## Background
A bottling plant stacks light plastic bottles on pallets by hand at the end of its lines. It needs a six-axis collaborative palletizing arm on a lifting column, with a gripper for the bottles. The plant runs the machines itself and pays for their repairs.

## Goals
- Pick sixteen capped bottles at once, 0.4 kg each. They stand touching, four by four, at 53 mm pitch.
- Carry 10 kg at the tool flange, gripper included and hanging plumb, at 1350 mm from the shoulder axis to the last joint's axis.
- Turn each joint at up to 180°/s, and swing at least 150° either way round the column.
- Return to a place within ±0.5 mm.
- Raise the arm by at least 750 mm within 15 s. Lowered, its mounting face is at most 1200 mm above the floor.
- Keep the column's moving parts at least 200 mm above the floor, clear of feet and pallets.
- Hold the load when the power fails, with the hand sinking no more than 30 mm.
- Let a fitter change a failed joint on site with hand tools. No joint weighs over 12 kg.

## Constraints
- 1000 machines a year, at a middle price.
- The foot fits a 350 mm square of floor. The machine weighs at most 95 kg.
- Tool face to ISO 9409-1-50-4-M6.
- Supply: 48 V DC, 500 W on average, and air at 6 bar. The control cabinet is separate.
- A hall of up to 40 °C, with dust and splashes: IP54 for the arm.
- People work beside it without a fence, so it must not trap a hand.
- The maker is a machine builder with a turning and milling shop. It can't pay for high-pressure die-casting tools, and it assembles by hand.

The designer's answer:

### The load at full stretch
The worst static case is the arm held level with the gripper hanging at 1350 mm. The 10 kg alone give 10 × 9.81 × 1.35 = 132 Nm at the shoulder. I size the joints with the 10 kg on top of a gripper of about 2 kg, which brings the shoulder to about 281 Nm and the elbow to about 127 Nm. Both are mass estimates. With the gripper counted in, as the brief has it, the shoulder drops by 2 × 9.81 × 1.35 = 26 Nm, to about 255 Nm. For an emergency stop I take 2.5 times the larger figure, so the column has to stand 700 Nm.

### Six closed joints, not motors in the base
Motors low in the arm with belts to the wrist would lighten the forearm, but a failed belt means stripping the arm. I give each joint its own motor, reducer, brake, encoders and drive board in one housing. There are three sizes: two shoulders, one elbow and three wrists. J1 carries no static torque, yet it shares J2's internals, so the plant stocks fewer spares.

The links are 647 and 600.5 mm, and the hand adds 102.5 mm: 1350 mm. The forearm lies beside the upper arm, so the elbow folds further than with both in line, until the wrist comes too near the upper arm.

### Gears without backlash, and what the motors give
A planetary reducer with 3 arcminutes of play would let the hand wander 1.2 mm at 1350 mm. I use hollow strain-wave reducers, 120:1 in the shoulders and elbow and 100:1 in the wrists. Their crossed roller bearings carry the tilting load.

At 75% efficiency, 281 Nm asks 281 / (120 × 0.75) = 3.12 Nm of the shoulder motor. Its air gap is 63 mm across and 33 mm long, so the shear is 3.12 / (π/2 × 0.063² × 0.033) = 15.2 kPa. I allow about 16 kPa for a closed, uncooled motor. The elbow, rated 135 Nm, comes to 15.9 kPa. To fit these long stators, the front end turns lie in a trough round the bearing boss.

The wrists are rated 30 Nm, which would take 23 kPa, so they can hold only about 20 Nm for long. With the gripper plumb, J4 carries load, gripper, tool end and the J6 joint, about 14.4 kg × 9.81 × 0.1025 m = 14.5 Nm.

### Holding when the power goes
A spring-applied friction brake on each motor needs a strong coil and more length. I use a solenoid pin that drops between the six teeth of a star on the motor shaft. The star is clamped between two linings and slips at 4.7 Nm in the shoulders, so a sudden catch doesn't load the gears without limit.

The pin catches within 60° of motor turn, which is 0.5° at shoulder and elbow and 0.6° at the wrist. Once the pins have dropped, the hand sinks at most 11.8 + 6.1 + 1.1 = 19 mm before they catch. What it sinks while they drop, and the linings' slip, add to that.

### Joints that come apart with a spanner
Bolts from inside would mean emptying the joint to remove it. Instead, hexagon screws stay in one side and their heads pass through keyholes in the other. A twist of 10 to 13° traps them, and a thin spanner tightens them through the side gap. One radial screw fixes the position. A plastic ring and a rubber band cover the gap.

At the 700 Nm of an emergency stop, twelve M6 on a 124 mm circle each need 700 / (0.15 × 0.062 × 12) = 6.3 kN of clamping. An 8.8 screw gives about 9 kN.

### Housings and links
The housings are gravity die cast in A356. Milling them from solid would waste most of the block, and pressure die casting is ruled out. The die asks for 2° of draft, and machined faces carry 1.5 mm of stock. Caps are moulded in PC-ABS.

The links are aluminium tube, 118 × 4 mm and 82 × 3 mm, with turned ends bonded 30 mm deep. Welding would distort the coupling faces. Bending governs: 700 Nm put 2 × 700 / 0.0554 = 25.3 kN on 10,400 mm² of glue, or 2.4 MPa at the most strained edge. The glue has yet to be chosen, and tested warm and under repeated load. Two cross dowels back each bond.

### Three tubes for the stroke
One moving tube is simpler. At the brief's limits it falls short: 1200 mm, less 104 for plates and drive, 203 for floor clearance and wiper frame, and 190 of overlap, leaves 703 mm of stroke. With two moving tubes I get 870 mm from a lowered height of 1070 mm.

The tubes are aluminium extrusions of 110, 127 and 144 mm square, about 16 kg together. The same sections in steel would add some 30 kg and break the mass limit. They slide on acetal pads, and set screws behind two faces take out the play. At 700 Nm the smallest tube, with about 60 cm³ of section modulus over its corners, sees about 12 MPa, far below its yield. Its walls bend more behind the pads, and that is still to be calculated.

### One motor for both stages
Ball screws waste less power, but they run back under load. I use two Tr18x4 lead screws, linked by a belt to one 400 W gearmotor with its own brake. Pulleys of 36, 32 and 48 teeth turn 600 rpm into 45 and 30 mm/s. The strokes of 522 and 348 mm have the same ratio, so both stages finish together.

The drive gives 3300 N at the lower stage. Weight takes about 1130 N and pad friction, with the arm over a corner, about 1480 N. The lower screw's 13.5 mm root buckles at about 12 kN over 522 mm.

### Sixteen bottles that touch
Fingers can't get between touching bottles, so I lift them by their caps with sixteen suction cups at 53 mm pitch. A 22 mm cup at 0.6 bar pulls 23 N against a bottle's 3.9 N. An ejector on the gripper makes the vacuum, and a manifold shares it out. Windows in the plate save weight at the end of the arm.

### Wires inside, air outside
Power and bus wires run through a tube in the centre of each joint and out through its neck. Grommets and ties keep twist off the terminals. The two air hoses run outside in a conduit, where they can be changed without opening a joint.

### Assembly and repair
The shaft with its brake goes into the housing from the cap's end, followed by the carrier plate. The reducer and output flange go in from the front, then the wire tube, encoders and board. The column is built and its pads are set stage by stage. Each stage is lowered before its screw is fixed, so that neither screw binds: the lower nut is tightened before the top plate goes on, the upper screw's flange after it. The joints are coupled from the base outward.

To change a joint, the fitter supports the arm, opens the caps, disconnects the wires, moves band and ring aside, takes out the radial screws, loosens the others and twists the joint free.

### Check against the brief
The model that follows lacks what has still to be worked out: the free lengths of conduit and hoses, how long the air lasts, the joint limits' angles, the links' glue, the column's walls behind the pads, the stop when the supply fails at speed, and the stop at a touch with its speed. All must be settled before release.
- **Bottles:** sixteen at 53 mm pitch, 16 × 0.4 + 2 = 8.4 of 10 kg with the gripper, met.
- **10 kg at 1350 mm:** not shown yet. The sums give about 255 of 281 Nm at J2, 113 of 135 Nm at J3 and 12.5 of 20 Nm at J4, but J2's 9% rest on estimated masses, so the arm's parts have to be weighed. The motors' heat at 40 °C is to be tested, and reserve is thin.
- **180°/s:** the motors reach it, but J1 to J3 then give five sixths of their rated torque. That is 234 Nm at J2, so at full stretch it can run at this speed only briefly. The hand then moves at 1.35 × π = 4.2 m/s, too fast for a harmless stop at a touch, so beside people the controller holds the arm to a lower speed, still to be worked out.
- **Swing:** ±175° at the joint, but missed for the hoses. At the far ends the conduit bends to about 43 mm radius where 90 is advised, and the hoses at the wrist to about 17 mm where 30 is advised, so both will wear. A hose worn through can drop the bottles, so the free lengths at column and wrist have to be worked out anew for 90 and 30 mm.
- **±0.5 mm:** to be tested. One step of the 19-bit output encoder is 0.016 mm at full reach.
- **Lift:** 870 mm in 11.6 s, 1070 mm lowered, moving parts of the column no lower than 238 mm. Met.
- **Power failure:** from standstill, 19 mm once the pins have dropped, plus the sinking while they drop and the linings' slip, so the 30 mm are to be tested. The ejector's non-return valve keeps the vacuum only until it leaks away, so how long the bottles stay held is to be tested too. Falling bottles can hurt, and a 5/3 valve vented in the middle would cut the ejector's air with the power. So suction has its own 3/2 valve, which opens without current and keeps the ejector drawing; a second one in the same body blows the bottles off. How long the air then lasts has to be worked out. A pin that falls in at full speed is marked, so at a stop the cabinet brakes the motors before it cuts their supply. If the supply itself fails at speed, the pin is still marked. A hand going down at 4.2 m/s would then need 4.2² / (2 × 0.03) = 294 m/s² to stop within 30 mm, so there the limit is missed. Stored energy to brake the motors first, and a lower speed downward, must be worked out.
- **Joint change:** hand tools suffice. The heaviest joint is about 9.5 kg, to be weighed.
- **Foot and mass:** 315 mm square and about 82 kg, met.
- **Tool face:** four M6 on a 50 mm circle, 63 mm rim, 31.5 mm recess and 6 mm dowel hole, met.
- **Supply:** arm and lift run on 48 V. The air valve's coils need 24 V and 2 × 3 = 6 W, which a 48-to-24 V converter in the cabinet makes from the same supply, so 48 V alone is met. Air at 6 bar, met. The 500 W are to be tested.
- **IP54:** to be tested.
- **Trapped hands:** missed. With the elbow folded shut, the gripper would pass 8 mm from the shoulder. The controller bars that pose, and also those wrist poses where the gripper would strike the arm. A hand needs 100 mm (ISO 13854), so safety-rated joint limits keep gripper and wrist that far from shoulder, upper arm and column, which costs reach close in. Their angles have to be worked out. The forearm still passes the upper arm at about 30 mm, and the ejector the wrist at about 50 mm, so arm and lift also have to stop at a touch, at a speed and force to be worked out and tested.
- **Price:** not costed. Parts, tools and the hours to assemble 1000 a year by hand are to be added up.

design.py (build123d, millimetres) builds the pieces and their assembly, and ends with product, the parts list, where each made piece names the folder of its shop programs. Its other words: bodies: what moves as one, the first standing still; joins: how the copies of a body hold; joints: a tree, each at 0 in the pose drawn; stops: copies that meet at the end of a range; couples: gears, screws, belts and cables; order: each copy with the way it comes from, and how far; show: about six seconds of the product at work; stands: false if it is held, hung or bolted down; mounted: what a wall, door or bench holds; yearly: how many are made in a year; spec: the ratings, loads, sizes and flows of such a product; drives: what moves each axis; tools: tool points with their payload; harnesses: wires and cables with their ends, holds and runs, cut to length. Part 1 of 4:

FILE: design.py
"""Six-axis collaborative arm, 10 kg and 1350 mm, on a three-stage lifting column, with a suction gripper for bottles."""

import math
from functools import cache

from build123d import *


class Sizes:
    def __init__(self, **sizes):
        vars(self).update(sizes)


# ---- Skeleton
BASE_HEIGHT = 1270  # floor to the arm's mounting face
SHOULDER_HEIGHT, UPPER_ARM, FOREARM = 163, 647, 600.5
SHOULDER_OFFSET, ELBOW_OFFSET, WRIST_OFFSET = 204, 132, 129  # J5 lies 201 beside J1
HAND_OFFSET, FLANGE_OFFSET = 102.5, 94
POSE = {"J1": -6.5, "J2": 24, "J3": 105.5, "J4": -39.5, "J5": 90, "J6": 0}
TRAVEL = 175

# ---- Threads and screw heads
PITCH = {2: 0.4, 2.5: 0.45, 3: 0.5, 4: 0.7, 5: 0.8, 6: 1, 8: 1.25, 10: 1.5}
CLEAR = {2: 2.4, 2.5: 2.9, 3: 3.4, 4: 4.5, 5: 5.5, 6: 6.6, 8: 9, 10: 11}
HEAD = {2: 3.8, 2.5: 4.5, 3: 5.5, 4: 7, 5: 8.5, 6: 10, 8: 13, 10: 16}
KEY = {2: 1.5, 2.5: 2, 3: 2.5, 4: 3, 5: 4, 6: 5, 8: 6, 10: 8}
HEXAGON = {2.5: (5, 1.7), 3: (5.5, 2), 4: (7, 2.8), 5: (8, 3.5), 6: (10, 4)}
PAN = {2.5: (5, 2.1), 3: (5.6, 2.4)}
BUTTON = {4: (7.6, 2.2), 5: (9.5, 2.75), 6: (10.5, 3.3)}
WASHER = {3: 0.5, 4: 0.8, 5: 1, 6: 1}  # captive, twice the thread across
CIRCLIP = {12: (11.5, 1, 1.8), 18: (17, 1.2, 2.4), 24: (22.9, 1.2, 3), 25: (23.9, 1.2, 3), 28: (26.6, 1.5, 3.2)}  # DIN 471: groove, thickness, width
FEATHER = Sizes(side=4, length=14, seat=2.5)  # key DIN 6885 A
SINK = 2.24  # ISO 10642 head over thread size
CROSS = {2: 4.4, 3: 6.3}  # ISO 7046 heads
LEAD_IN, PLAY, TIGHT, BOND = 0.5, 0.06, 0.02, 0.1  # chamfer; on diameter: pilot play, press fit, glue gap
DRAFT, STOCK = 2, 1.5  # of the castings
CORD, CORD_GROOVE, CORD_ROOM = 1.5, 1.2, 2.1  # O-rings, squeezed 20%


# ---- Keyhole couplings. Origin on the joint face, z from the neck into the flange, x toward the locating screw.
def coupling(**given):
    c = Sizes(**given)
    c.step = 360 / c.count
    c.phase = 0.3 * c.step
    c.spigot = c.disc + c.gap
    c.cover = c.spigot + RING_LAP + BAND_WIDTH
    c.thread = c.length - c.disc + 2 * PITCH[c.m]
    c.hub = c.pcd - c.key - 1.5
    return c


RING_LAP, BAND_WIDTH, BAND_GRIP = 1.5, 4, 1
BIG = coupling(name="Shoulder", d=146, pilot=140, disc=8, gap=5.5, pcd=124, m=6, length=20, count=12, key=12.5, twist=10, lock=4)
MID = coupling(name="Elbow", d=118, pilot=112, disc=7, gap=5, pcd=98, m=5, length=16, count=12, key=10.5, twist=10, lock=3)
FORE = coupling(name="Forearm", d=82, pilot=78, disc=5, gap=4.5, pcd=66, m=4, length=12, count=10, key=8.5, twist=13, lock=2.5)
SMALL = coupling(name="Wrist", d=76, pilot=72, disc=5, gap=4, pcd=62, m=3, length=10, count=10, key=7, twist=11, lock=2.5)
LOCK_LENGTH = 8
LOCK_DEPTH = LOCK_LENGTH - 0.5  # of the locating thread


# ---- Joint modules. Origin on the output flange's face, z toward the cap, x along the neck.
def module(heavy=False, **given):
    j = Sizes(heavy=heavy, **given)
    j.gear = j.out.spigot
    j.web = j.gear + j.gear_length
    j.gear_thread = 2 * (j.gear_m + PITCH[j.gear_m])
    j.pocket = j.web + 3 * j.gear_m + 2
    j.front = j.web + j.seal[1] + LIP
    j.floor = j.front + j.bearing[2]
    j.trough = j.floor - j.turns * heavy  # the large motors' front end turns lie round the bearing's boss
    j.boss = j.bearing[1] / 2 + j.wall
    j.stack = j.trough + 1 + j.turns
    j.stack_top = j.stack + j.stack_length
    j.star = j.stack_top + j.turns + 1
    j.brake_ring = j.star + BRAKE.star + BRAKE.lining
    j.brake_clip = j.brake_ring + BRAKE.ring + j.spring.fitted
    j.rear = j.star + j.brake_room
    j.seat = j.rear + LIP
    j.deck = j.seat + j.bearing[2]
    j.board = j.deck + j.post
    j.top = j.deck + j.standoff + CAP_WALL + CAP_WELL
    j.rim = j.centre + j.neck.d / 2 + j.blend + BEAD_HEIGHT + 1
    j.sleeve = j.stator / 2 + j.wall + 1
    j.carrier = j.standoff_r + j.wall + 1
    j.post_r = j.stator / 2 - j.small_m - 1
    j.tip = j.stator / 2 - 3
    j.pin_r = j.tip - j.solenoid.pin / 2 - 1
    j.flats = j.rotor_seat - 2 * BRAKE.flat
    j.track = j.bearing[0] / 2 + 5.5
    j.ring_bore = 2 * (j.track - ENCODER.wall)
    j.wire_way = j.notch / 2 + 1
    j.tie_post = (j.standoff_r - 1, -j.wire_way - 3)
    j.tube_pcd = j.tube_flange - 7
    j.o_ring = round((j.flex + j.gear_pcd - CLEAR[j.gear_m]) / 2 - CORD)
    return j


LIP, STATOR_LEDGE = 1.5, 1.5  # behind seals and bearings, and under a stator
BRAKE = Sizes(star=2.8, lining=1, ring=2, flat=1, play=0.2, teeth=6, stroke=3)
RIM_SLANT, BEAD, BEAD_HEIGHT, CAP_WALL, CAP_WELL, CAP_DRAFT, CAP_BEAD = 15, 1, 3, 2.2, 3.3, 1.5, 2.6
GASKET, CAP_GAP = Sizes(thick=2, inside=2.4, outside=0.8), 1.4  # closed-cell EPDM foam, squeezed 30%
CAM_FIT, SLIP_FIT, SPRING_GAP, SPRING_BITE = 0.03, 0.03, 0.7, 0.15
BUSH = Sizes(flange=1, length=7, wall=0.5)
STANDOFF_ANGLE, POST_ANGLE, LEAD_ANGLE, SOLENOID_ANGLE, READER_ANGLE = 60, 90, 120, 155, 270
ENCODER = Sizes(ring=3, wall=2, motor=4, output=8.5, top=15.5, shaft_end=3.8, m=2, screw=4, screw_z=(2.3, 13.6), angles=(135, 225))  # heights over the carrier plate
READER = Sizes(depth=8, width=9, height=ENCODER.output + ENCODER.ring, ears=15, ear=2)
GROMMET = Sizes(lip=1, rim=1)
WIRE_PLUG = Sizes(d=7.4, head=10, length=6)
HEAT = Sizes(at=(31.5, 27), width=25, length=40, screws=28, well=5, gap=1, pad=1.2)  # under the shoulders' bridges
BOARD, TUBE_SCREWS, TUBE_FLANGE, TUBE_SEAT, TUBE_HUB, PILLAR_STUD, POST_STUD = 1.6, 6, 3, 4.5, 11, 12, 6
ENCODER_NETS = ("+3V3", "GND", "SCK", "MISO", "CS_MOTOR", "CS_OUTPUT")
SMALL_SOLENOID = Sizes(name="Small", d=10, height=10, m=6, nose=6.5, pin=3, grams=6)
LARGE_SOLENOID = Sizes(name="Large", d=16, height=15, m=8, nose=8.5, pin=5, grams=22)

# Rated torque is the motor's at 3000 rpm, times the ratio, at 75% efficiency; amps are those of a phase. At 120:1 the top speed takes 3600 rpm, at five sixths of that torque.
# The brake's star slips between two linings (friction 0.3, out to the radius "collar") at twice the rated torque: 4.7, 2.3 and 0.6 Nm on the motor shaft.
# Its disc spring works on the flat of its curve, and keeps that force within 10% over 0.25 mm of wear.
# The insides of the shoulder and elbow modules, and the wrists' motor and reducer
SHOULDER = module(
    name="Shoulder", shell="Shoulder", out=BIG, neck=BIG, barrel=153, wall=4.5, centre=111, reach=SHOULDER_OFFSET - 111, blend=8, sweep=24, rib=4,
    size=32, gear_d=130, gear_length=50, gear_pcd=116, gear_m=6, gear_screw=55, gear_count=12, hub=98, hub_pilot=54, hub_pcd=78, hub_m=8, hub_screw=20, hub_count=8, race=21, flex=81, teeth=14,
    stator=94, bore=64, stack_length=33, turns=7, bearing=(25, 37, 7), bearing_name="6805", seal=(33, 4), rotor_seat=28, shaft_bore=19, tube=(17, 1.5), tube_flange=38,
    collar=20, brake_room=11, spring=Sizes(thick=0.7, free=1.8, fitted=1, newtons=460), tube_bearing=(20, 27, 4), tube_bearing_name="6704", bundle=5.5,
    small_m=3, solenoid=LARGE_SOLENOID, standoff_r=62, standoff=60, post=30, board_r=66, board_flat=54, board_hole=18, notch=20, lead_r=43, heavy=True,
    ratio=120, rated=281, peak=433, watts=1000, amps=21, grams=(1850, 1050, 300, 895, 540))
ELBOW = module(
    name="Elbow", shell="Elbow", out=MID, neck=MID, barrel=123, wall=4, centre=82, reach=66, blend=3, sweep=18, rib=3.5,
    size=25, gear_d=104, gear_length=40, gear_pcd=93, gear_m=4, gear_screw=40, gear_count=16, hub=78, hub_pilot=44, hub_pcd=62, hub_m=6, hub_screw=16, hub_count=8, race=16, flex=63, teeth=10,
    stator=76, bore=51, stack_length=24, turns=6, bearing=(20, 32, 7), bearing_name="6804", seal=(28, 4), rotor_seat=24, shaft_bore=15, tube=(13, 1), tube_flange=32,
    collar=17, brake_room=11, spring=Sizes(thick=0.55, free=1.45, fitted=0.75, newtons=260), tube_bearing=(17, 23, 4), tube_bearing_name="6703", bundle=4,
    small_m=3, solenoid=LARGE_SOLENOID, standoff_r=49, standoff=45, post=22, board_r=52, board_flat=42, board_hole=15, notch=14, lead_r=30, heavy=True,
    ratio=120, rated=135, peak=204, watts=480, amps=10, grams=(950, 520, 150, 450, 265))
WRIST_DRIVE = dict(
    name="Wrist", out=SMALL, wall=2.6, sweep=15, rib=2.6,
    size=17, gear_d=66, gear_length=26, gear_pcd=58, gear_m=3, gear_screw=25, gear_count=10, hub=50, hub_pilot=28, hub_pcd=39, hub_m=4, hub_screw=12, hub_count=6, race=11, flex=43, teeth=7,
    stator=50, bore=30, stack_length=13, turns=3.5, bearing=(15, 24, 5), bearing_name="6802", seal=(23, 3), rotor_seat=18, shaft_bore=11.5, tube=(10, 0.8), tube_flange=25,
    collar=13, brake_room=10.5, spring=Sizes(thick=0.35, free=1, fitted=0.5, newtons=90), tube_bearing=(12, 18, 4), tube_bearing_name="6701", bundle=4,
    small_m=2.5, solenoid=SMALL_SOLENOID, standoff_r=31.4, board_r=34, board_flat=27, board_hole=11, notch=10, lead_r=28,
    ratio=100, rated=30, peak=70, watts=130, amps=2.7, grams=(300, 150, 45, 125, 48))
WRIST = module(shell="Wrist", neck=SMALL, barrel=80, centre=60, reach=HAND_OFFSET - 60, blend=3.5, standoff=32, post=18, **WRIST_DRIVE)
FIRST_WRIST = module(shell="First wrist", neck=FORE, barrel=87, centre=WRIST_OFFSET - WRIST.reach, reach=46.5, blend=3.5, standoff=60, post=45, **WRIST_DRIVE)

# ---- Base, links and tool end
BASE = Sizes(d=220, flange=14, foot=149, bore=108, pcd=190, m=10, dowel=8, socket_z=32, socket_flat=71, socket_m=20, height=SHOULDER_HEIGHT - SHOULDER.centre)
UPPER_TUBE, FORE_TUBE = Sizes(d=118, wall=4), Sizes(d=82, wall=3)
PLUG, PLUG_WALL, COLLAR, SEAT_CUT = 30, 4.5, 3, 0.5  # bonded ends of the links, in bored seats
LINK_DOWEL, FORE_TWIST = Sizes(d=6, length=12, sunk=0.15), 54  # two dowels clock each end and back up its bond; the angle between the forearm's ends
BEND = Sizes(offset=ELBOW_OFFSET - ELBOW.centre, reach=68, wall=4.5, fullness=2.25, big_bore=82, small_bore=52, big_land=15, small_land=12)
UPPER_LENGTH = UPPER_ARM - SHOULDER.reach - ELBOW.reach - BIG.cover - MID.cover - 2 * COLLAR
FORE_LENGTH = FOREARM - BEND.reach - FIRST_WRIST.reach - 2 * (FORE.cover + COLLAR)
TOOL = Sizes(length=FLANGE_OFFSET - WRIST.centre, ring=5.5, opening=46, spot=0.5, room=54, ledge=19, well=4.5, well_d=38, insulator=0.5, nose=6, board_d=52, board_pcd=44, socket_z=12.5)
TOOL_NETS = ("GND", "+24V", "DI0", "DI1", "DO0", "DO1", "AI0", "AI1")
ISO9409 = Sizes(d=63, pcd=50, m=6, thread=9.6, recess=31.5, recess_depth=6, dowel=6)  # ISO 9409-1-50-4-M6

# ---- Column. Its foot
LOWER_STAGE, UPPER_STAGE = Sizes(stroke=522, out=120), Sizes(stroke=348, out=80)  # 870 in all, shared 3 to 2 so that both stages keep 190 of overlap
INNER, MIDDLE, OUTER, COLUMN_WALL, CORNER = 110, 127, 144, 5, 5
LAND, LAND_WALL, PORT_EDGE, INNER_PORT, INNER_CORNER, GROOVE_AT = 20, 7.5, 5.5, 47.5, 25, 44
TUBE_DOWEL = Sizes(d=4, length=16, inset=16, inner=(51, 37), seat=9, travel=1)  # two at each tube's end, half in the tube; one of them has this travel in a slot
FOOT = Sizes(side=315, thick=20, anchors=270, anchor=14, dowel=4.3)
DISC = Sizes(d=240, thick=20, pcd=110, m=8, count=8, well=11.5, dowel=8)
TOP_PLATE, DRIVE_PLATE, BRIDGE, BRIDGE_BORE, FRAME, FRAME_PLAY, PORT_THREAD = 12, 20, 12, 27, 3, 1, 22
PAD = Sizes(height=24, thick=2, shim=1.5, peg=6, pegs=24, peg_length=4.8, inset=13)
GIB = Sizes(m=8, length=5, room=0.7, key=5)  # set screws take all play out of the rear and left pads, and take up wear
LOWER_GUIDE = Sizes(width=80, upper=48, lower=66)  # a stage's pads, and the spacing of the set screws behind its upper and lower row
UPPER_GUIDE = Sizes(width=100, upper=74, lower=2 * GROOVE_AT)  # the wider walls take their load close to the corners
OUTER_TOP = BASE_HEIGHT - DISC.thick - TOP_PLATE
OUTER_BOTTOM, MIDDLE_BOTTOM = BASE_HEIGHT - 619, BASE_HEIGHT - 905
BELT_ROOM, NUT_FLANGE, SPINDLE_WELL = 28, 12, 5.5
FLOAT = 1  # the lower nut and the upper screw's flange sit in holes this much too large, and are tightened with the column lowered
BRIDGE_WELL = Sizes(d=13.5, depth=8.5, gap=6)  # for the nut bridge's screws; a gap opens the rear two to the lead screws' bores
MIDDLE_TOP = OUTER_TOP - UPPER_STAGE.out - BELT_ROOM - DRIVE_PLATE
INNER_TOP = MIDDLE_TOP - LOWER_STAGE.out - NUT_FLANGE - BRIDGE
LOWER_SCREW, UPPER_SCREW, LIFT_MOTOR = (-32, 34), (32, 34), (0, -18)
LEAD = Sizes(d=18, lead=4, journal=12, nut=26, nut_length=42, bolts=44, flange=42, flange_thick=6, flange_pcd=32, hub=19, hub_length=11, pin=4, pin_z=5)  # Tr18x4, root 13.5
STOP = Sizes(m=8, bore=8.4, d=23, thick=4, thread=18)  # washer DIN 6340 on each screw's free end
DRIVEN_NUT = Sizes(d=25, flange=44, pcd=35, m=3, count=4)
LOWER_SEAT, UPPER_SEAT = Sizes(d=32 - TIGHT, depth=15.9, way=24), Sizes(d=47 - TIGHT, depth=12, way=38)
SERVO = Sizes(side=60, length=245, pilot=50, pcd=70, shaft=14, shaft_length=37, key=5, flange=8, journal=17, shoulder=7, m=5, thread=12.5, mouth=5.3, mouth_depth=4)  # centre hole DIN 332 D
END_WASHER = Sizes(d=18, thick=2)  # DIN 440, on the motor's pulley
PULLEY = Sizes(motor=33.6, screw=29.8, nut=45.1, width=17, belt=15, back=1.5)  # 3MGT, 36, 32 and 48 teeth
IDLER = Sizes(at=(-35, -3), turn=135, d=28, hub=15, throw=3, height=21)  # its eccentric hub tensions the belt
GLAND, GLAND_Z, LIFT_CABLE = 16, 60, 7
CLIP = Sizes(first=130, pitch=135, count=5, y=12, eye=5)  # up the lowest tube's front wall, and one more on its right wall
CLIP_TOP = CLIP.first + (CLIP.count - 1) * CLIP.pitch

# ---- Gripper, valve unit and conduit holders
GRIP = Sizes(spacer=60, waist=36, pcd=24, pilot=14, half=105, shelf=140, thick=10, pitch=53, rows=4, window=45)
EJECTOR = Sizes(x0=-58, x1=122, y0=100, y1=140, height=58, slope=22, feet=(-30, 80), ports=(96, 76), port_z=45, vacuum=55)  # its ports, on the inner face
MANIFOLD = Sizes(y=73, thick=20, width=50, height=58, pitch=10, first=(-11, 18), main_row=2, plug=6, plug_thread=6.5, feet=(-16, 14), foot_thread=9)  # behind the ejector
BARB = Sizes(m=5, stud=4, thread=5.5, flats=7, collar=3, length=10, bore=2.5, height=7.5)  # for 6 x 4 hose; height: an elbow's, over the plate
PUSH_IN = Sizes(m=10, pitch=1, stud=7, thread=8, flats=14, d=13, bore=5, length=22, height=16, knee=13)  # M10x1 for 6 or 8 mm hose; height, knee: of the 90 and 45 degree elbows
BUNDLE = Sizes(d=15, lowest=8, drop=4, gather=(-113, -45), fork=(-65, -125))  # four cup hoses, tied together
CONDUIT, HOSE, THIN_HOSE, HOLDER_STANDOFF, SADDLE_STANDOFF, STRAP, CLAMP_BOSS = 26, 8, 6, 46, 21, 22, 13
UPPER_HOLDERS, FORE_HOLDERS = ((168, 10, -3), (535, 45, -12)), ((124, -72, 0), (468, -72, 0))  # place along the link, angle round it, and angle on the stud
SADDLE = Sizes(foot=3.5, holes=32)
SADDLES = ((-20, 1035), (-58, 1035), (-58, 900))  # y and z on the top tube's right face
BRACKET = Sizes(thick=3, y=36, leg=30, hole=19, reach=138, z0=904, z1=1028, notch=(66, 52), screws=(975, 1015))
VALVE = Sizes(x0=116, x1=166, depth=34, z0=954, z1=990, screws=((124, 980), (146, 980)))
COIL = Sizes(width=22, depth=28, height=22, pitch=24, core=9, plug=14, gland=12)
REGULATOR = Sizes(x0=166, x1=212, depth=48, z0=920, z1=1022, screws=((189, 942), (189, 1010)), gauge=36, gauge_z=968, knob=22, knob_z=1005, ports=(-2, 24), port_z=933)
SILENCER = Sizes(d=13, length=42, stem=16)
VALVE_Y, REGULATOR_Y = BRACKET.y - VALVE.depth / 2, BRACKET.y - REGULATOR.depth / 2
COILS = [Pos((VALVE.x0 + VALVE.x1 + side * COIL.pitch) / 2, VALVE_Y, VALVE.z1) for side in (-1, 1)]
VALVE_PORTS = [Pos(x, BRACKET.y - VALVE.depth, z) * Rot(90, 0, 180) for x, z in ((145, 980.5), (155, 964))]
VALVE_VENT = Pos(VALVE.x0 + 14, VALVE_Y, VALVE.z0) * Rot(180, 0, 0)
AIR_LINK = Pos(VALVE.x1, VALVE_Y + 4, VALVE.z0 + 16) * Rot(0, 90, 0)  # from the regulator into the valve
AIR_RELIEF, AIR_INLET = (Pos(REGULATOR.x1, y, REGULATOR.port_z) * Rot(0, 90, 40) for y in REGULATOR.ports)
GAUGE_SEAT, KNOB_SEAT = (Pos(REGULATOR.x1, REGULATOR_Y, z) * Rot(0, 90, 0) for z in (REGULATOR.gauge_z, REGULATOR.knob_z))
REGULATOR_PORTS = (AIR_INLET, AIR_RELIEF, GAUGE_SEAT, KNOB_SEAT)
ELBOW_MOUTH, KNEE_MOUTH = (Pos(0, 0, height) * Rot(0, angle, 0) * Pos(0, 0, PUSH_IN.length) for height, angle in ((PUSH_IN.height, 90), (PUSH_IN.knee, 45)))


# ======== Shared features
LOW, HIGH = (Align.CENTER, Align.CENTER, Align.MIN), (Align.CENTER, Align.CENTER, Align.MAX)
FLIP = Rot(180, 0, 0)


def polar(r, angle, z=0):
    return (r * math.cos(math.radians(angle)), r * math.sin(math.radians(angle)), z)


def circle_of(pcd, count, start=0, z=0):
    return [polar(pcd / 2, start + 360 * k / count, z) for k in range(count)]


def square_of(half, z=0):
    return [(x, y, z) for x, y in ((half, half), (-half, half), (-half, -half), (half, -half))]


def lean(depth, angle=DRAFT):
    return depth * math.tan(math.radians(angle))


def section(points):
    """Half section of a round piece, from (radius, z) corners."""
    with BuildSketch(Plane.XZ) as sketch:
        Polygon(*points, align=None)
    return sketch.sketch


def turned(points):
    with BuildPart() as part:
        revolve(section(points), Axis.Z)
    return part.part


def ring(inside, outside, z0, z1):
    return [(inside / 2, z0), (outside / 2, z0), (outside / 2, z1), (inside / 2, z1)]


def o_ring_groove(bore, z):
    """In a face at z, whichever way it looks."""
    return section(ring(bore + CORD - CORD_ROOM, bore + CORD + CORD_ROOM, z - CORD_GROOVE, z + CORD_GROOVE))


def drill_depth(m, thread):
    return thread + 2 * PITCH[m]


@cache
def tapped(m, thread):
    """A blind tapped hole going down from the origin: thread, core hole and drill point."""
    core, deep = (m - PITCH[m]) / 2, drill_depth(m, thread)
    return turned([(0, 0), (m / 2, 0), (m / 2, -thread), (core, -thread), (core, -deep), (0, -deep - lean(core, 20))])


def cut_keyholes(c):
    """Keyholes and the locating thread of a coupling flange."""
    with BuildSketch(mode=Mode.PRIVATE) as keyholes:
        for k in range(c.count):
            at = c.phase + k * c.step
            start, end = Vector(polar(c.pcd / 2, at)), Vector(polar(c.pcd / 2, at + c.twist))
            with Locations((start + end) / 2):
                SlotCenterToCenter((end - start).length, CLEAR[c.m], rotation=at + c.twist / 2 + 90)
            with Locations(end):
                Circle(c.key / 2)
    extrude(keyholes.sketch, c.disc, mode=Mode.SUBTRACT)
    add(Pos(c.pilot / 2, 0, c.disc / 2) * Rot(0, 90, 0) * tapped(c.lock, LOCK_DEPTH), mode=Mode.SUBTRACT)


def recess_profile(c):
    r = c.pilot / 2
    return [(0, 0), (r, 0), (r, c.disc - LEAD_IN), (r + LEAD_IN, c.disc), (0, c.disc)]


def cut_neck(c, face, through=0):
    """Pilot recess, ring of threads and the locating screw's hole of a neck."""
    hole = turned(ring(0, c.m, -through, 0)) if through else tapped(c.m, c.thread)
    add(face * turned(recess_profile(c)), mode=Mode.SUBTRACT)
    add([face * Pos(p) * hole for p in circle_of(c.pcd, c.count, c.phase)], mode=Mode.SUBTRACT)
    add(face * Pos(c.pilot / 2, 0, c.disc / 2) * Rot(0, 90, 0) * turned(ring(0, c.lock + 0.2, -1, 5)), mode=Mode.SUBTRACT)


# ======== Standard parts
def shank(m, length):
    return [(m / 2, 0.12 * m - length), (0.38 * m, -length), (0, -length)]


def screw(head, m, length, top, key):
    with BuildPart() as part:
        revolve(section([(0, top), *head, *shank(m, length)]), Axis.Z)
        with BuildSketch(Plane.XY.offset(top)):
            RegularPolygon(key / 2, 6, major_radius=False)
        extrude(amount=-0.4 * m, mode=Mode.SUBTRACT)
    return part.part


def make_cap_screw(m, length):
    r = HEAD[m] / 2
    return screw([(r - 0.08 * m, m), (r, 0.9 * m), (r, 0), (m / 2, 0)], m, length, m, KEY[m])


def make_countersunk_screw(m, length):
    return screw([(SINK * m / 2, 0), (m / 2, (1 - SINK) * m / 2)], m, length, 0, 0.63 * m)


def make_button_screw(m, length):
    d, h = BUTTON[m]
    return screw([(0.22 * d, h), (0.37 * d, 0.7 * h), (d / 2, 0.15 * h), (d / 2, 0), (m / 2, 0)], m, length, h, 0.6 * m)


def cross_recessed(head, m, length, top):
    with BuildPart() as part:
        revolve(section([(0, top), *head, *shank(m, length)]), Axis.Z)
        with BuildSketch(Plane.XY.offset(top)):
            Rectangle(m, 0.6)
            Rectangle(0.6, m)
        extrude(amount=-0.4 * m, mode=Mode.SUBTRACT)
    return part.part


def make_pan_screw(m, length):
    d, h = PAN[m]
    return cross_recessed([(0.29 * d, h), (d / 2, 0.45 * h), (d / 2, 0), (m / 2, 0)], m, length, h)


def make_cross_screw(m, length):
    return cross_recessed([(CROSS[m] / 2, 0), (m / 2, (m - CROSS[m]) / 2)], m, length, 0)


def make_hexagon_screw(m, length):
    """With its captive washer."""
    flats, h = HEXAGON[m]
    with BuildPart() as part:
        with BuildSketch(Plane.XY.offset(WASHER[m])):
            RegularPolygon(flats / 2, 6, major_radius=False)
        extrude(amount=h)
        revolve(section([(0, WASHER[m]), (m, WASHER[m]), (m, 0), (m / 2, 0), *shank(m, length)]), Axis.Z)
    return part.part


def make_set_screw(m, length):
    return screw([(m / 2, 0)], m, length, 0, m / 2)


def make_standoff(m, length, stud):
    with BuildPart() as part:
        with BuildSketch():
            RegularPolygon(HEXAGON[m][0] / 2, 6, major_radius=False, rotation=30)
        extrude(amount=length)
        revolve(section([(0, 0), (m / 2, 0), *shank(m, stud)]), Axis.Z)
        revolve(section(ring(0, m, length - 8, length)), Axis.Z, mode=Mode.SUBTRACT)
    return part.part


def make_dowel(d, length):
    with BuildPart() as part:
        Cylinder(d / 2, length, align=LOW)
        chamfer(part.edges().filter_by(GeomType.CIRCLE), LEAD_IN)
    return part.part


def make_grommet(j):
    """For a sheet as thick as a board."""
    r, rim, lip = j.board_hole / 2, j.board_hole / 2 + GROMMET.rim, GROMMET.lip
    return turned([(j.bundle / 2, -lip), (r, -lip), (rim, 0), (r, 0), (r, BOARD), (rim, BOARD), (r, BOARD + lip), (j.bundle / 2, BOARD + lip)])


def make_wire_plug():
    """Slit, laid round the wires and pushed into the last bush, which squeezes it onto them."""
    p, bore, lip = WIRE_PLUG, WRIST.bundle / 2, GROMMET.lip
    return turned([(bore, -lip), (p.head / 2, -lip), (p.head / 2, 0), (p.d / 2, 0), (p.d / 2, p.length - LEAD_IN), (p.d / 2 - LEAD_IN, p.length), (bore, p.length)])


def make_o_ring(bore):
    with BuildPart() as part:
        Torus((bore + CORD) / 2, CORD / 2)
    return part.part


def make_key():
    with BuildPart() as part:
        with BuildSketch():
            SlotOverall(FEATHER.length, FEATHER.side)
        extrude(amount=FEATHER.side)
    return part.part


def make_circlip(d):
    groove, thick, width = CIRCLIP[d]
    with BuildPart() as part:
        with BuildSketch():
            Circle(groove / 2 + width)
            with Locations((groove / 2 + 1.5, -2.4), (groove / 2 + 1.5, 2.4)):
                Circle(1.9)
                Circle(0.85, mode=Mode.SUBTRACT)
            Circle(groove / 2, mode=Mode.SUBTRACT)
            Rectangle(d, 1.2, align=(Align.MIN, Align.CENTER), mode=Mode.SUBTRACT)
        extrude(amount=thick)
    return part.part


def raceway(bore, outside):
    return bore + 0.32 * (outside - bore)


def make_inner_ring(bore, outside, width):
    return turned(ring(bore, raceway(bore, outside), 0, width))


def make_outer_ring(bore, outside, width):
    with BuildPart() as part:
        revolve(section(ring(raceway(bore, outside) + 0.5, outside, 0, width)), Axis.Z)
        chamfer(part.edges().filter_by(GeomType.CIRCLE).group_by(SortBy.RADIUS)[-1], 0.3)
    return part.part


# ======== Joint module: housing and cap
def rim_plane(j, up=0):
    """The slanted joint between housing and cap, highest on the neck's side."""
    return Plane(Pos(j.barrel / 2, 0, j.rim + up) * Rot(0, -RIM_SLANT, 0))


def neck_face(j):
    return Location(Plane((j.reach, 0, j.centre), x_dir=(0, 0, 1), z_dir=(1, 0, 0)))


@cache
def housing_skin(j):
    r, nose = j.barrel / 2, j.out.cover
    with BuildPart() as bead:
        Cylinder(r + BEAD, j.top, align=LOW)
        split(bisect_by=rim_plane(j, -BEAD_HEIGHT))
        chamfer(bead.edges().filter_by(GeomType.ELLIPSE), 1.5 * BEAD)
    with BuildPart() as skin:
        Cylinder(r, j.top, align=LOW, rotation=(0, 0, 180))
        with BuildSketch(Plane(neck_face(j)).offset(j.neck.disc)):
            Circle(j.neck.d / 2)
        extrude(amount=-j.reach - j.neck.disc)
        fillet([e for e in skin.edges() if e.geom_type not in (GeomType.LINE, GeomType.CIRCLE)], j.blend)
        with BuildSketch(Plane.XZ):  # the curved step near the output end
            with BuildLine():
                arc = ThreePointArc((-r - 2, nose), (0, nose + j.sweep), (r + 2, nose))
                Polyline(arc @ 1, (r + 2, -1), (-r - 2, -1), arc @ 0)
            make_face()
        extrude(amount=r + 2, both=True, mode=Mode.SUBTRACT)
        chamfer([e for e in skin.edges().filter_by(GeomType.BSPLINE) if e.bounding_box().max.Z < nose + j.sweep + 1], r - j.out.d / 2 - 0.5)
        revolve(section(ring(0, j.out.d, j.gear, nose + j.sweep + 1)), Axis.Z)
        add(bead.part)
        split(bisect_by=rim_plane(j), keep=Keep.BOTTOM)
    return skin.part


@cache
def housing_room(j):
    """As cast from the cap's end: the motor sleeve, the wire pocket round it, three ribs and the notch for the motor's leads."""
    inside, top, bore = j.barrel / 2 - j.wall, j.seat + STOCK, j.stator / 2 - STOCK
    with BuildSketch(Plane.XZ) as outline:
        Polygon((0, j.floor + 1), (bore - lean(top - j.floor), j.floor + 1), (bore, top), (j.sleeve, top), (j.sleeve + lean(top - j.pocket), j.pocket),
                (inside - lean(j.rim - j.pocket), j.pocket), (inside + lean(5), j.rim + 5), (0, j.rim + 5), align=None)
        fillet([v for v in outline.vertices() if v.X > 1 and v.Y < top - 1], 2)
    with BuildPart() as room:
        revolve(Rot(0, 0, STANDOFF_ANGLE) * outline.sketch, Axis.Z)
        with BuildSketch(Plane.XY.offset(top)):
            with PolarLocations(j.stator / 2 + 2, 3, STANDOFF_ANGLE):
                Rectangle(inside - j.stator / 2, 7, align=(Align.MIN, Align.CENTER))
        extrude(amount=j.pocket - top - 1, taper=-DRAFT, mode=Mode.SUBTRACT)
        with BuildSketch(Plane.XY.offset(top + 1)):
            with PolarLocations(j.stator / 2 - 6, 1, LEAD_ANGLE):
                Rectangle(j.wall + 9, j.notch + 2, align=(Align.MIN, Align.CENTER))
        extrude(amount=j.stack_top - top - 2, taper=DRAFT)
    return room.part


@cache
def neck_pockets(j):
    """As cast from the neck: two rings of pockets between ribs, and the wire opening."""
    c, face = j.neck, Plane(neck_face(j)).offset(STOCK)
    hub, middle, outer = round(0.11 * c.d), c.pcd / 2 - c.m - j.rib - 1, c.pilot / 2 - 2.5
    with BuildSketch(face) as opening:
        Polygon((-hub, -hub / 2), (0.9 * middle, -0.4 * middle), (0.9 * middle, 0.4 * middle), (-hub, hub / 2), align=None)
        fillet(opening.vertices(), hub / 2)
    with BuildSketch() as lip:
        add(opening.sketch_local)
        offset(amount=j.rib)
    with BuildSketch(face) as cells:
        Circle(middle)
        Circle(hub + j.rib, mode=Mode.SUBTRACT)
        with PolarLocations(0, c.count - 1, c.step, 360 - c.step):
            Rectangle(c.d, j.rib, align=(Align.MIN, Align.CENTER), mode=Mode.SUBTRACT)
        Polygon((0, 0), polar(c.d, -c.step)[:2], polar(c.d, c.step)[:2], align=None, mode=Mode.SUBTRACT)
        add(lip.sketch, mode=Mode.SUBTRACT)
        offset(amount=-j.rib / 2 - 0.2, kind=Kind.INTERSECTION)
        offset(amount=j.rib / 2 + 0.2)
    with BuildSketch(face) as edge_cells:
        Circle(outer)
        Circle(middle + j.rib, mode=Mode.SUBTRACT)
        with PolarLocations(0, c.count, c.phase):
            Rectangle(c.d, 2.4 * c.m, align=(Align.MIN, Align.CENTER), mode=Mode.SUBTRACT)
        fillet([v for v in edge_cells.vertices() if abs(v.Y) > 0.01], j.rib / 2 + 0.2)
    with BuildPart() as pockets:
        extrude(cells.sketch, -c.d / 4, taper=DRAFT)
        extrude(edge_cells.sketch, -c.d / 4, taper=DRAFT)
        Cylinder(j.barrel / 2 + 0.3, j.top, align=LOW, rotation=(0, 0, 180), mode=Mode.SUBTRACT)
        extrude(opening.sketch, j.sleeve + 3 - j.reach - STOCK, taper=DRAFT)
    return pockets.part


def front_bore(j):
    """Seats of the reducer and the shaft seal."""
    r, seal = j.gear_d / 2, j.seal[0] / 2
    return [(r + LEAD_IN, j.gear), (r, j.gear + 2 * LEAD_IN), (r, j.web), (seal + LEAD_IN, j.web), (seal, j.web + LEAD_IN), (seal, j.front - LIP), (seal - 1, j.front - LIP), (seal - 1, j.front)]


def rear_bore(j):
    """Seats of the front bearing, the stator and the carrier plate."""
    b, s = (j.bearing[1] - TIGHT / 2) / 2, j.stator / 2
    return [(b, j.front), (b, j.floor - LEAD_IN), (b + LEAD_IN, j.floor), (s - STATOR_LEDGE, j.floor), (s - STATOR_LEDGE, j.stack), (s, j.stack), (s, j.seat - LEAD_IN), (s + LEAD_IN, j.seat),
            (j.carrier + 0.5, j.seat), (j.carrier + 0.5, j.seat + 2 * STOCK)]


def housing(j):
    with BuildPart() as part:
        add(housing_skin(j))
        add(housing_room(j), mode=Mode.SUBTRACT)
        revolve(section([(0, j.gear), *front_bore(j), *rear_bore(j), (0, j.seat + 2 * STOCK)]), Axis.Z, mode=Mode.SUBTRACT)
        if j.heavy:  # trough for the motor's end turns
            revolve(section(ring(2 * j.boss, j.stator - 2 * STATOR_LEDGE, j.trough, j.floor)), Axis.Z, mode=Mode.SUBTRACT)
        revolve(section(ring(j.out.pilot, j.barrel, j.gear, j.out.cover)), Axis.Z, mode=Mode.SUBTRACT)
        add([Pos(p) * FLIP * tapped(j.gear_m, j.gear_thread) for p in circle_of(j.gear_pcd, j.gear_count, 0, j.web)], mode=Mode.SUBTRACT)
        with Locations(*circle_of(2 * j.standoff_r, 3, STANDOFF_ANGLE, j.seat)):
            add(tapped(3, 8), mode=Mode.SUBTRACT)
        cut_neck(j.neck, neck_face(j))
        add(neck_pockets(j), mode=Mode.SUBTRACT)
    return part.part


def cap_cone(j, inset, top, edge):
    low = j.rim - lean(j.barrel, RIM_SLANT) - 3
    with BuildPart() as cone:
        with BuildSketch(Plane.XY.offset(low)):
            Circle(j.barrel / 2 - inset)
        extrude(amount=top - low, taper=CAP_DRAFT)
        fillet(cone.edges().sort_by(Axis.Z)[-1], edge)
    return cone.part


def cap_wells(j, d, z, taper):
    """Three screw wells that open toward the skirt."""
    with BuildPart() as wells:
        with BuildSketch(Plane.XY.offset(z)):
            with PolarLocations(j.standoff_r + 10, 3, STANDOFF_ANGLE):
                SlotCenterToCenter(20, d)
        extrude(amount=10, taper=-taper)
    return wells.part


@cache
def cap_skin(j):
    with BuildPart() as skin:
        add(cap_cone(j, -BEAD - 0.4, j.top, 1))
        split(bisect_by=rim_plane(j, CAP_GAP + CAP_BEAD), keep=Keep.BOTTOM)
        fillet(skin.edges().filter_by(GeomType.ELLIPSE), 1.2)
        add(cap_cone(j, 0.3, j.top, 3))
        split(bisect_by=rim_plane(j, CAP_GAP))
        add(cap_wells(j, 6.5, j.top - CAP_WELL, 3), mode=Mode.SUBTRACT)
    return skin.part


@cache
def cap_room(j):
    with BuildPart() as room:
        add(cap_cone(j, 0.3 + CAP_WALL, j.top - CAP_WALL, 1))
        add(cap_wells(j, 9.5, j.top - CAP_WELL - CAP_WALL, 3), mode=Mode.SUBTRACT)
    return room.part


def cap(j):
    with BuildPart() as part:
        add(cap_skin(j))
        add(cap_room(j), mode=Mode.SUBTRACT)
        with Locations(*circle_of(2 * j.standoff_r, 3, STANDOFF_ANGLE, j.top)):
            Hole(CLEAR[3] / 2, 8)
    return part.part


def gasket_outline(j):
    with BuildSketch() as outline:
        for r, mode in ((j.barrel / 2 + GASKET.outside, Mode.ADD), (j.barrel / 2 - GASKET.inside, Mode.SUBTRACT)):
            Ellipse(r / math.cos(math.radians(RIM_SLANT)), r, mode=mode)
    return outline.sketch


def gasket(j):
    with BuildPart() as part:
        extrude(gasket_outline(j), GASKET.thick)
    return part.part


# ======== Joint module: made pieces inside
def disc_profile(c, hub):
    """A coupling flange's outside, from its face to the root of the spanner gap."""
    r = (c.pilot - PLAY) / 2
    return [(r - LEAD_IN, 0), (r, LEAD_IN), (r, c.disc), (hub / 2, c.disc)]


def flange_profile(j):
    pilot, bore, end = (j.hub_pilot - PLAY) / 2, j.tube[0] / 2 + 1.5, j.gear + 2.5
    return [(j.tube_flange / 2, 0), *disc_profile(j.out, j.hub), (j.hub / 2, j.gear), (pilot, j.gear), (pilot, end - LEAD_IN), (pilot - LEAD_IN, end),
            (bore, end), (bore, TUBE_FLANGE + LEAD_IN), (bore + LEAD_IN, TUBE_FLANGE), (j.tube_flange / 2, TUBE_FLANGE)]


def output_flange(j):
    with BuildPart() as part:
        revolve(section(flange_profile(j)), Axis.Z)
        cut_keyholes(j.out)
        with Locations(*[Pos(p) * FLIP for p in circle_of(j.hub_pcd, j.hub_count, 180 / j.hub_count)]):
            CounterBoreHole(CLEAR[j.hub_m] / 2, HEAD[j.hub_m] / 2 + 0.5, j.hub_m + 0.5)
        with Locations(*circle_of(j.tube_pcd, TUBE_SCREWS)):
            Hole(1)
    return part.part


def tube_flange_profile(j):
    r, hub, bore = j.tube_flange / 2 - 0.2, j.tube[0] / 2 + 1.5 - PLAY / 2, (j.tube[0] + BOND) / 2
    way = j.tube[0] / 2 - j.tube[1]
    return [(bore, 0), (r, 0), (r, TUBE_FLANGE - LEAD_IN), (r - LEAD_IN, TUBE_FLANGE), (hub, TUBE_FLANGE), (hub, TUBE_HUB - 0.4), (hub - 0.4, TUBE_HUB),
            (bore + 0.3, TUBE_HUB), (bore, TUBE_HUB - 0.3), (bore, TUBE_SEAT), (way, TUBE_SEAT), (way, BUSH.flange), (bore, BUSH.flange)]


def tube_flange(j):
    with BuildPart() as part:
        revolve(section(tube_flange_profile(j)), Axis.Z)
        with Locations(*[Pos(p) * FLIP for p in circle_of(j.tube_pcd, TUBE_SCREWS)]):
            CounterSinkHole(CLEAR[2] / 2, CROSS[2] / 2, counter_sink_angle=90)
    return part.part


def tube_span(j):
    return TUBE_SEAT, j.deck + ENCODER.top


def wire_tube(j):
    return turned(ring(j.tube[0] - 2 * j.tube[1], j.tube[0], *tube_span(j)))


def bush_profile(j):
    r = (j.tube[0] - BOND) / 2 - j.tube[1]
    return [(r - BUSH.wall + 0.7, 0), (j.tube[0] / 2, 0), (j.tube[0] / 2, BUSH.flange), (r, BUSH.flange), (r, BUSH.length), (r - BUSH.wall, BUSH.length), (r - BUSH.wall, 1)]


def wire_bush(j):
    return turned(bush_profile(j))


def shaft_profile(j):
    """From the wave generator's seat over seal, bearing, rotor, the brake's collar and seat to the rear journal."""
    seat, nose, rotor, bore = (j.bearing[0] + TIGHT / 2) / 2, (j.bearing[0] - 1 + CAM_FIT) / 2, j.rotor_seat / 2, j.shaft_bore / 2
    start, step, end, face = j.web - j.teeth - 1, j.web - 1, j.deck + ENCODER.shaft_end, j.star - BRAKE.lining
    return [(bore, start), (nose - 0.3, start), (nose, start + 0.6), (nose, step), (seat, step + 0.8), (seat, j.floor), (rotor - 0.3, j.floor), (rotor, j.floor + 0.3), (rotor, j.stack_top),
            (j.collar, j.stack_top), (j.collar, face), (rotor, face), (rotor, j.rear - LEAD_IN), (rotor - LEAD_IN, j.rear), (seat, j.rear), (seat, end - LEAD_IN), (seat - 0.3, end), (bore, end)]


def circlip_groove(d, z):
    """For a circlip that is pushed up against its wall."""
    groove, thick, _ = CIRCLIP[d]
    return ring(groove, d + 1, z - 0.1, z + thick)


def motor_shaft(j):
    with BuildPart() as part:
        revolve(section(shaft_profile(j)), Axis.Z)
        revolve(section(circlip_groove(j.rotor_seat, j.brake_clip)), Axis.Z, mode=Mode.SUBTRACT)
        with BuildSketch(Plane.XY.offset(j.brake_ring - BRAKE.lining / 2)):  # two flats drive the brake ring
            with PolarLocations(j.flats / 2, 2, 90):
                Rectangle(2 * BRAKE.flat, j.rotor_seat, align=(Align.MIN, Align.CENTER))
        extrude(amount=j.brake_room, mode=Mode.SUBTRACT)
    return part.part


def brake_ring_outline(j):
    with BuildSketch() as hole:
        Circle((j.rotor_seat + BRAKE.play) / 2)
        Rectangle(2 * j.collar, j.flats + BRAKE.play, mode=Mode.INTERSECT)
    with BuildSketch() as outline:
        Circle(j.collar + 0.5)
        add(hole.sketch, mode=Mode.SUBTRACT)
    return outline.sketch


def brake_ring(j):
    with BuildPart() as part:
        extrude(brake_ring_outline(j), BRAKE.ring)
    return part.part


def star_outline(j):
    with BuildSketch() as outline:
        Circle(j.pin_r - j.solenoid.pin / 2 - 1)
        with PolarLocations(0, BRAKE.teeth):
            RectangleRounded(j.tip, j.solenoid.pin + 2, 1, align=(Align.MIN, Align.CENTER))
    return outline.sketch


def brake_star(j):
    with BuildPart() as part:
        extrude(star_outline(j), BRAKE.star)
        Hole((j.rotor_seat + PLAY) / 2)
    return part.part


def motor_hub_profile(j):
    """It stands on the rear bearing's inner ring, and carries the motor's encoder ring and the wire tube's bearing. z = 0 on the carrier plate."""
    bore, seat, outside, low = (j.bearing[0] + SLIP_FIT) / 2, (j.tube_bearing[1] - TIGHT / 2) / 2, (j.ring_bore - SLIP_FIT) / 2, ENCODER.motor
    nose, rim, top = j.bearing[0] / 2 + 1.3, j.bearing[0] / 2 + ENCODER.screw + 0.5, low + j.tube_bearing[2]
    return [(bore + 0.3, -LIP), (nose, -LIP), (nose, 0.5), (rim, 0.5), (rim, low), (outside, low), (outside, top - 0.3), (outside - 0.3, top),
            (seat + 0.3, top), (seat, top - 0.3), (seat, low), (bore, low), (bore, 0.3 - LIP)]


def output_hub_profile(j):
    """It runs in that bearing, and so centres the output's encoder ring and the wire tube's rear end."""
    bore, journal, outside, low, shoulder = (j.tube[0] + PLAY) / 2, (j.tube_bearing[0] + TIGHT / 2) / 2, (j.ring_bore - SLIP_FIT) / 2, ENCODER.motor, ENCODER.motor + j.tube_bearing[2]
    step, rim, collar, back = j.tube_bearing[0] / 2 + 0.9, j.ring_bore / 2 + 1, j.tube[0] / 2 + ENCODER.screw, ENCODER.output + ENCODER.ring
    return [(bore + 0.3, low), (journal - 0.2, low), (journal, low + 0.4), (journal, shoulder), (step, shoulder), (step, ENCODER.output), (outside - 0.3, ENCODER.output), (outside, ENCODER.output + 0.3),
            (outside, back), (rim, back), (rim, back + 1), (collar, back + 1), (collar, ENCODER.top), (bore, ENCODER.top), (bore, low + 0.3)]


def hub_screws(d, z):
    """Set screws whose tips bear on a shaft of diameter d."""
    return [Rot(0, 0, angle) * Pos(d / 2 + ENCODER.screw, 0, z) * Rot(0, 90, 0) for angle in ENCODER.angles]


def encoder_hub(profile, screw_places):
    with BuildPart() as part:
        revolve(section(profile), Axis.Z)
        with Locations(*screw_places):
            Cylinder(ENCODER.m / 2, 2 * ENCODER.screw + 1, mode=Mode.SUBTRACT)
    return part.part


def motor_hub(j):
    return encoder_hub(motor_hub_profile(j), hub_screws(j.bearing[0], ENCODER.screw_z[0]))


def output_hub(j):
    return encoder_hub(output_hub_profile(j), hub_screws(j.tube[0], ENCODER.screw_z[1]))


def carrier_profile(j):
    b, s, lip, roof = j.bearing[1] / 2, (j.stator - PLAY / 2) / 2, j.bearing[1] / 2 - 2, j.deck - LIP + SPRING_GAP
    return [(b + LEAD_IN, j.rear), (s - 0.3, j.rear), (s, j.rear + 0.3), (s, j.seat), (j.carrier, j.seat), (j.carrier, j.deck), (lip, j.deck), (lip, roof), (b, roof), (b, j.rear + LEAD_IN)]


def carrier_scallops(j):
    """Centre and radius of the ways for the through wires and the motor's leads."""
    return [(polar(j.carrier - 2, 0), j.wire_way), (polar(j.stator / 2 + j.notch + 0.5, LEAD_ANGLE), j.notch + 4)]


def reader_screws(j, z=0):
    return [tuple((Rot(0, 0, READER_ANGLE) * Pos(j.track + 0.5 + READER.depth / 2, y, z)).position) for y in (-READER.ears / 2, READER.ears / 2)]


def heat_screws(z=0):
    return [(HEAT.at[0], HEAT.at[1] + y, z) for y in (-HEAT.screws / 2, HEAT.screws / 2)]


def carrier_threads(j):
    """For the board's three posts, the post that the wires are tied to, and the heat block."""
    return circle_of(2 * j.post_r, 3, POST_ANGLE) + [(*j.tie_post, 0)] + heat_screws() * (j is SHOULDER)


def carrier_plate(j):
    with BuildPart() as part:
        revolve(section(carrier_profile(j)), Axis.Z)
        for centre, r in carrier_scallops(j):
            with Locations(centre):
                Cylinder(r, j.deck, align=LOW, mode=Mode.SUBTRACT)
        with Locations((0, 0, j.deck)):
            with PolarLocations(j.standoff_r, 3, STANDOFF_ANGLE):
                Hole(CLEAR[3] / 2)
            with Locations(*carrier_threads(j)):
                Hole(j.small_m / 2)
            with Locations(polar(j.pin_r, SOLENOID_ANGLE)):
                Hole(j.solenoid.m / 2)
            with Locations(*reader_screws(j)):
                Hole(1)
    return part.part

def board_outline(j):
    with BuildSketch() as outline:
        Circle(j.board_r)
        with Locations((j.board_flat, 0)):
            Rectangle(j.board_r, 2 * j.board_r, align=(Align.MIN, Align.CENTER), mode=Mode.SUBTRACT)
        with PolarLocations(j.standoff_r + 5, 3, STANDOFF_ANGLE):
            SlotCenterToCenter(10, 8, mode=Mode.SUBTRACT)
        Circle(j.board_hole / 2, mode=Mode.SUBTRACT)
        if j.heavy:  # the motor's leads come up here to a terminal block
            with PolarLocations(j.board_r, 1, LEAD_ANGLE):
                RectangleRounded(j.notch, j.notch - 4, 3, mode=Mode.SUBTRACT)
    return outline.sketch


def board_sockets(j):
    """Where a drive board's terminals and sockets stand. Those underneath are at the edge, where the housing's rim is lower than the board."""
    edge, encoder_angle = j.board_r - 8, 225 if j is SHOULDER else READER_ANGLE
    return Sizes(neck=(j.board_flat - 12, 0), neck_bus=(j.board_flat - 6, 6 + j.board_r / 10), centre=(-14 - j.board_r / 4, 0), centre_bus=(0, -8 - j.board_hole / 2),
                 motor=polar(j.lead_r, LEAD_ANGLE)[:2], brake=polar(edge, SOLENOID_ANGLE)[:2], encoder=polar(edge, encoder_angle)[:2], encoder_angle=encoder_angle)


def drive_board(j):
    with BuildPart() as part:
        extrude(board_outline(j), BOARD)
        with PolarLocations(j.post_r, 3, POST_ANGLE):
            Hole(j.small_m / 2 + 0.1)
    return part.part


def sliding_ring_profile(c):
    return ring(c.pilot + 0.3, c.d, c.disc + 0.2, c.cover - BAND_WIDTH)


def sliding_ring(c):
    return turned(sliding_ring_profile(c))


def band(c):
    return turned(ring(c.pilot - BAND_GRIP, c.d, c.cover - BAND_WIDTH, c.cover))


# ======== Joint module: bought units
def gear_screw_seat(j):
    return j.web + 2 * j.gear_m - j.gear_screw


def roller_track(j, play):
    """The vee of the crossed roller bearing."""
    r, z, v = j.hub / 2 + play, j.gear + 0.7 * j.race, j.race / 10
    return [(r, z - v), (r + v, z), (r, z + v)]


def make_circular_spline(j):
    """The reducer's fixed part: circular spline and outer ring of the crossed roller bearing, with the O-ring's groove inside the ring of screws."""
    r, inner = (j.gear_d - PLAY) / 2, j.hub / 2 + 0.05
    with BuildPart() as part:
        revolve(section([(inner, j.gear + 0.5), *roller_track(j, 0.05), (inner, j.gear + j.race + 0.5), (j.flex / 2 + 2, j.gear + j.race + 0.5), (j.flex / 2 + 2, j.web - j.teeth - 1),
                         (j.flex / 2 + 0.1, j.web - j.teeth - 1), (j.flex / 2 + 0.1, j.web), (r - LEAD_IN, j.web), (r, j.web - LEAD_IN), (r, j.gear + 0.5)]), Axis.Z)
        revolve(o_ring_groove(j.o_ring, j.web), Axis.Z, mode=Mode.SUBTRACT)
        with Locations(*[Pos(p) * FLIP for p in circle_of(j.gear_pcd, j.gear_count, 0, j.gear)]):
            CounterBoreHole(CLEAR[j.gear_m] / 2, HEAD[j.gear_m] / 2 + 0.25, gear_screw_seat(j) - j.gear)
    return part.part


def make_flexspline(j):
    """The reducer's output: flexspline cup on the inner ring of the crossed roller bearing."""
    back, bore, cup, pilot = j.gear + j.race, j.tube[0] / 2 + 1, j.flex / 2, j.hub_pilot / 2
    with BuildPart() as part:
        revolve(section([(pilot + LEAD_IN, j.gear), (j.hub / 2, j.gear), *roller_track(j, 0), (j.hub / 2, back), (cup, back), (cup, j.web - 1), (cup - 0.6, j.web - 1), (cup - 0.6, back + 1),
                         (bore, back + 1), (bore, j.gear + 3), (pilot, j.gear + 3), (pilot, j.gear + LEAD_IN)]), Axis.Z)
        with Locations(*circle_of(j.hub_pcd, j.hub_count, 180 / j.hub_count, j.gear)):
            Cylinder(j.hub_m / 2, j.race - 2, align=LOW, mode=Mode.SUBTRACT)
    return part.part


def make_wave_generator(j):
    """Elliptical cam in its flexible ball bearing."""
    r, bore, z = j.flex / 2 - 0.7, (j.bearing[0] - 1) / 2, j.web - j.teeth - 1
    with BuildPart() as part:
        with BuildSketch(Plane.XY.offset(z)):
            Ellipse(r, r - j.flex / j.ratio)
            Circle(bore, mode=Mode.SUBTRACT)
        extrude(amount=j.teeth)
        for face in (z, z + j.teeth):
            revolve(section(ring(1.55 * r, 1.85 * r, face - 1.5, face + 1.5)), Axis.Z, mode=Mode.SUBTRACT)
    return part.part


def make_brake_lining(j):
    return turned(ring(j.rotor_seat + BRAKE.play, 2 * j.collar, 0, BRAKE.lining))


def make_brake_spring(j):
    """Disc spring between brake ring and circlip, drawn a little higher than it sits."""
    bore, low, high, thick = (j.rotor_seat + BRAKE.play) / 2, -SPRING_BITE, j.spring.fitted + SPRING_BITE, j.spring.thick
    return turned([(bore, high - thick), (j.collar, low), (j.collar, low + thick), (bore, high)])


def make_bearing_spring(j):
    """Wave washer behind the rear bearing's outer ring, drawn free."""
    r, low, high, thick = j.bearing[1] / 2 - 0.2, j.deck - LIP - SPRING_BITE, j.deck - LIP + SPRING_GAP + SPRING_BITE, 0.3
    with BuildPart() as part:
        with BuildSketch(Plane.XZ):
            with BuildLine():
                under = ThreePointArc((-r - 0.1, high - thick), (0, low), (r + 0.1, high - thick))
                over = ThreePointArc((-r - 0.1, high), (0, low + thick), (r + 0.1, high))
                Line(under @ 0, over @ 0)
                Line(under @ 1, over @ 1)
            make_face()
        extrude(amount=r + 1, both=True)
        revolve(section(ring(2 * r - 5, 2 * r, low - 1, high + 1)), Axis.Z, mode=Mode.INTERSECT)
    return part.part


def make_shaft_seal(j):
    r, lip, w = j.seal[0] / 2, j.bearing[0] / 2 - 0.15, j.seal[1]
    return turned([(lip, 0.3), (lip + 1, 0.3), (lip + 1.5, w - 1), (r - 1, w - 1), (r - 1, 0), (r, 0), (r, w - LEAD_IN), (r - LEAD_IN, w), (lip + 0.7, w), (lip, 1)])


def make_stator(j):
    r, bore, coil = (j.stator - PLAY) / 2, j.bore / 2, j.stator / 2 - 3
    with BuildPart() as part:
        revolve(section(ring(j.bore, 2 * r, j.stack, j.stack_top)), Axis.Z)
        with BuildSketch(Plane.XZ):  # potted end turns
            with Locations(((coil + bore + 1.5) / 2, (j.stack + j.stack_top) / 2)):
                RectangleRounded(coil - bore - 1.5, j.stack_length + 2 * j.turns, 1)
        revolve(axis=Axis.Z)
    return part.part


def make_rotor(j):
    r, bore = j.bore / 2 - 0.5, (j.rotor_seat + PLAY) / 2
    with BuildPart() as part:
        revolve(section([(bore, j.stack), (r, j.stack), (r, j.stack_top), (bore + LEAD_IN, j.stack_top), (bore, j.stack_top - LEAD_IN)]), Axis.Z)
        with BuildSketch(Plane.XY.offset(j.stack)):  # gaps between the magnets
            with PolarLocations(r, 10):
                Rectangle(4, 1)
        extrude(amount=j.stack_length, mode=Mode.SUBTRACT)
    return part.part


def make_encoder_ring(j):
    return turned(ring(j.ring_bore, 2 * j.track, 0, ENCODER.ring))


def make_gap_pad():
    with BuildPart() as part:
        with Locations(HEAT.at):
            Box(HEAT.width, HEAT.length, HEAT.pad, align=LOW)
    return part.part


def make_encoder_reader():
    with BuildPart() as part:
        Box(READER.depth, READER.width, READER.height, align=LOW)
        with BuildSketch():
            SlotCenterToCenter(READER.ears, 5, rotation=90)
        extrude(amount=READER.ear)
        with GridLocations(0, READER.ears, 1, 2):
            Hole(CLEAR[2] / 2)
    return part.part


def make_solenoid(s):
    bore, room = s.pin / 2 + 0.05, s.pin / 2 + 1.05
    return turned([(bore, -s.nose), (s.m / 2, -s.nose), (s.m / 2, 0), (s.d / 2, 0), (s.d / 2, s.height), (0, s.height), (0, 4 + BRAKE.stroke), (room, 4 + BRAKE.stroke), (room, 1), (bore, 1)])


def make_brake_pin(j):
    """Drawn pulled in, half a millimetre clear of the star."""
    r, tip = j.solenoid.pin / 2, j.star + BRAKE.star + 0.5 - j.deck
    return turned([(0, tip), (r - 0.3, tip), (r, tip + 0.3), (r, 1 + BRAKE.stroke), (r + 1, 1 + BRAKE.stroke), (r + 1, 4 + BRAKE.stroke), (0, 4 + BRAKE.stroke)])


# ======== Joint module: one function a made piece
def make_shoulder_housing():
    return housing(SHOULDER)


def make_shoulder_cap():
    return cap(SHOULDER)


def make_shoulder_gasket():
    return gasket(SHOULDER)


def make_elbow_housing():
    return housing(ELBOW)


def make_elbow_cap():
    return cap(ELBOW)


def make_elbow_gasket():
    return gasket(ELBOW)


def make_wrist_housing():
    return housing(WRIST)


def make_wrist_cap():
    return cap(WRIST)


def make_wrist_gasket():
    return gasket(WRIST)


def make_first_wrist_housing():
    return housing(FIRST_WRIST)


def make_first_wrist_cap():
    return cap(FIRST_WRIST)


def make_first_wrist_gasket():
    return gasket(FIRST_WRIST)


def make_shoulder_output_flange():
    return output_flange(SHOULDER)


def make_shoulder_tube_flange():
    return tube_flange(SHOULDER)


def make_shoulder_wire_tube():
    return wire_tube(SHOULDER)


def make_shoulder_wire_bush():
    return wire_bush(SHOULDER)


def make_shoulder_motor_shaft():
    return motor_shaft(SHOULDER)


def make_shoulder_brake_ring():
    return brake_ring(SHOULDER)


def make_shoulder_brake_star():
    return brake_star(SHOULDER)


def make_shoulder_motor_hub():
    return motor_hub(SHOULDER)


def make_shoulder_output_hub():
    return output_hub(SHOULDER)


def make_shoulder_carrier_plate():
    return carrier_plate(SHOULDER)
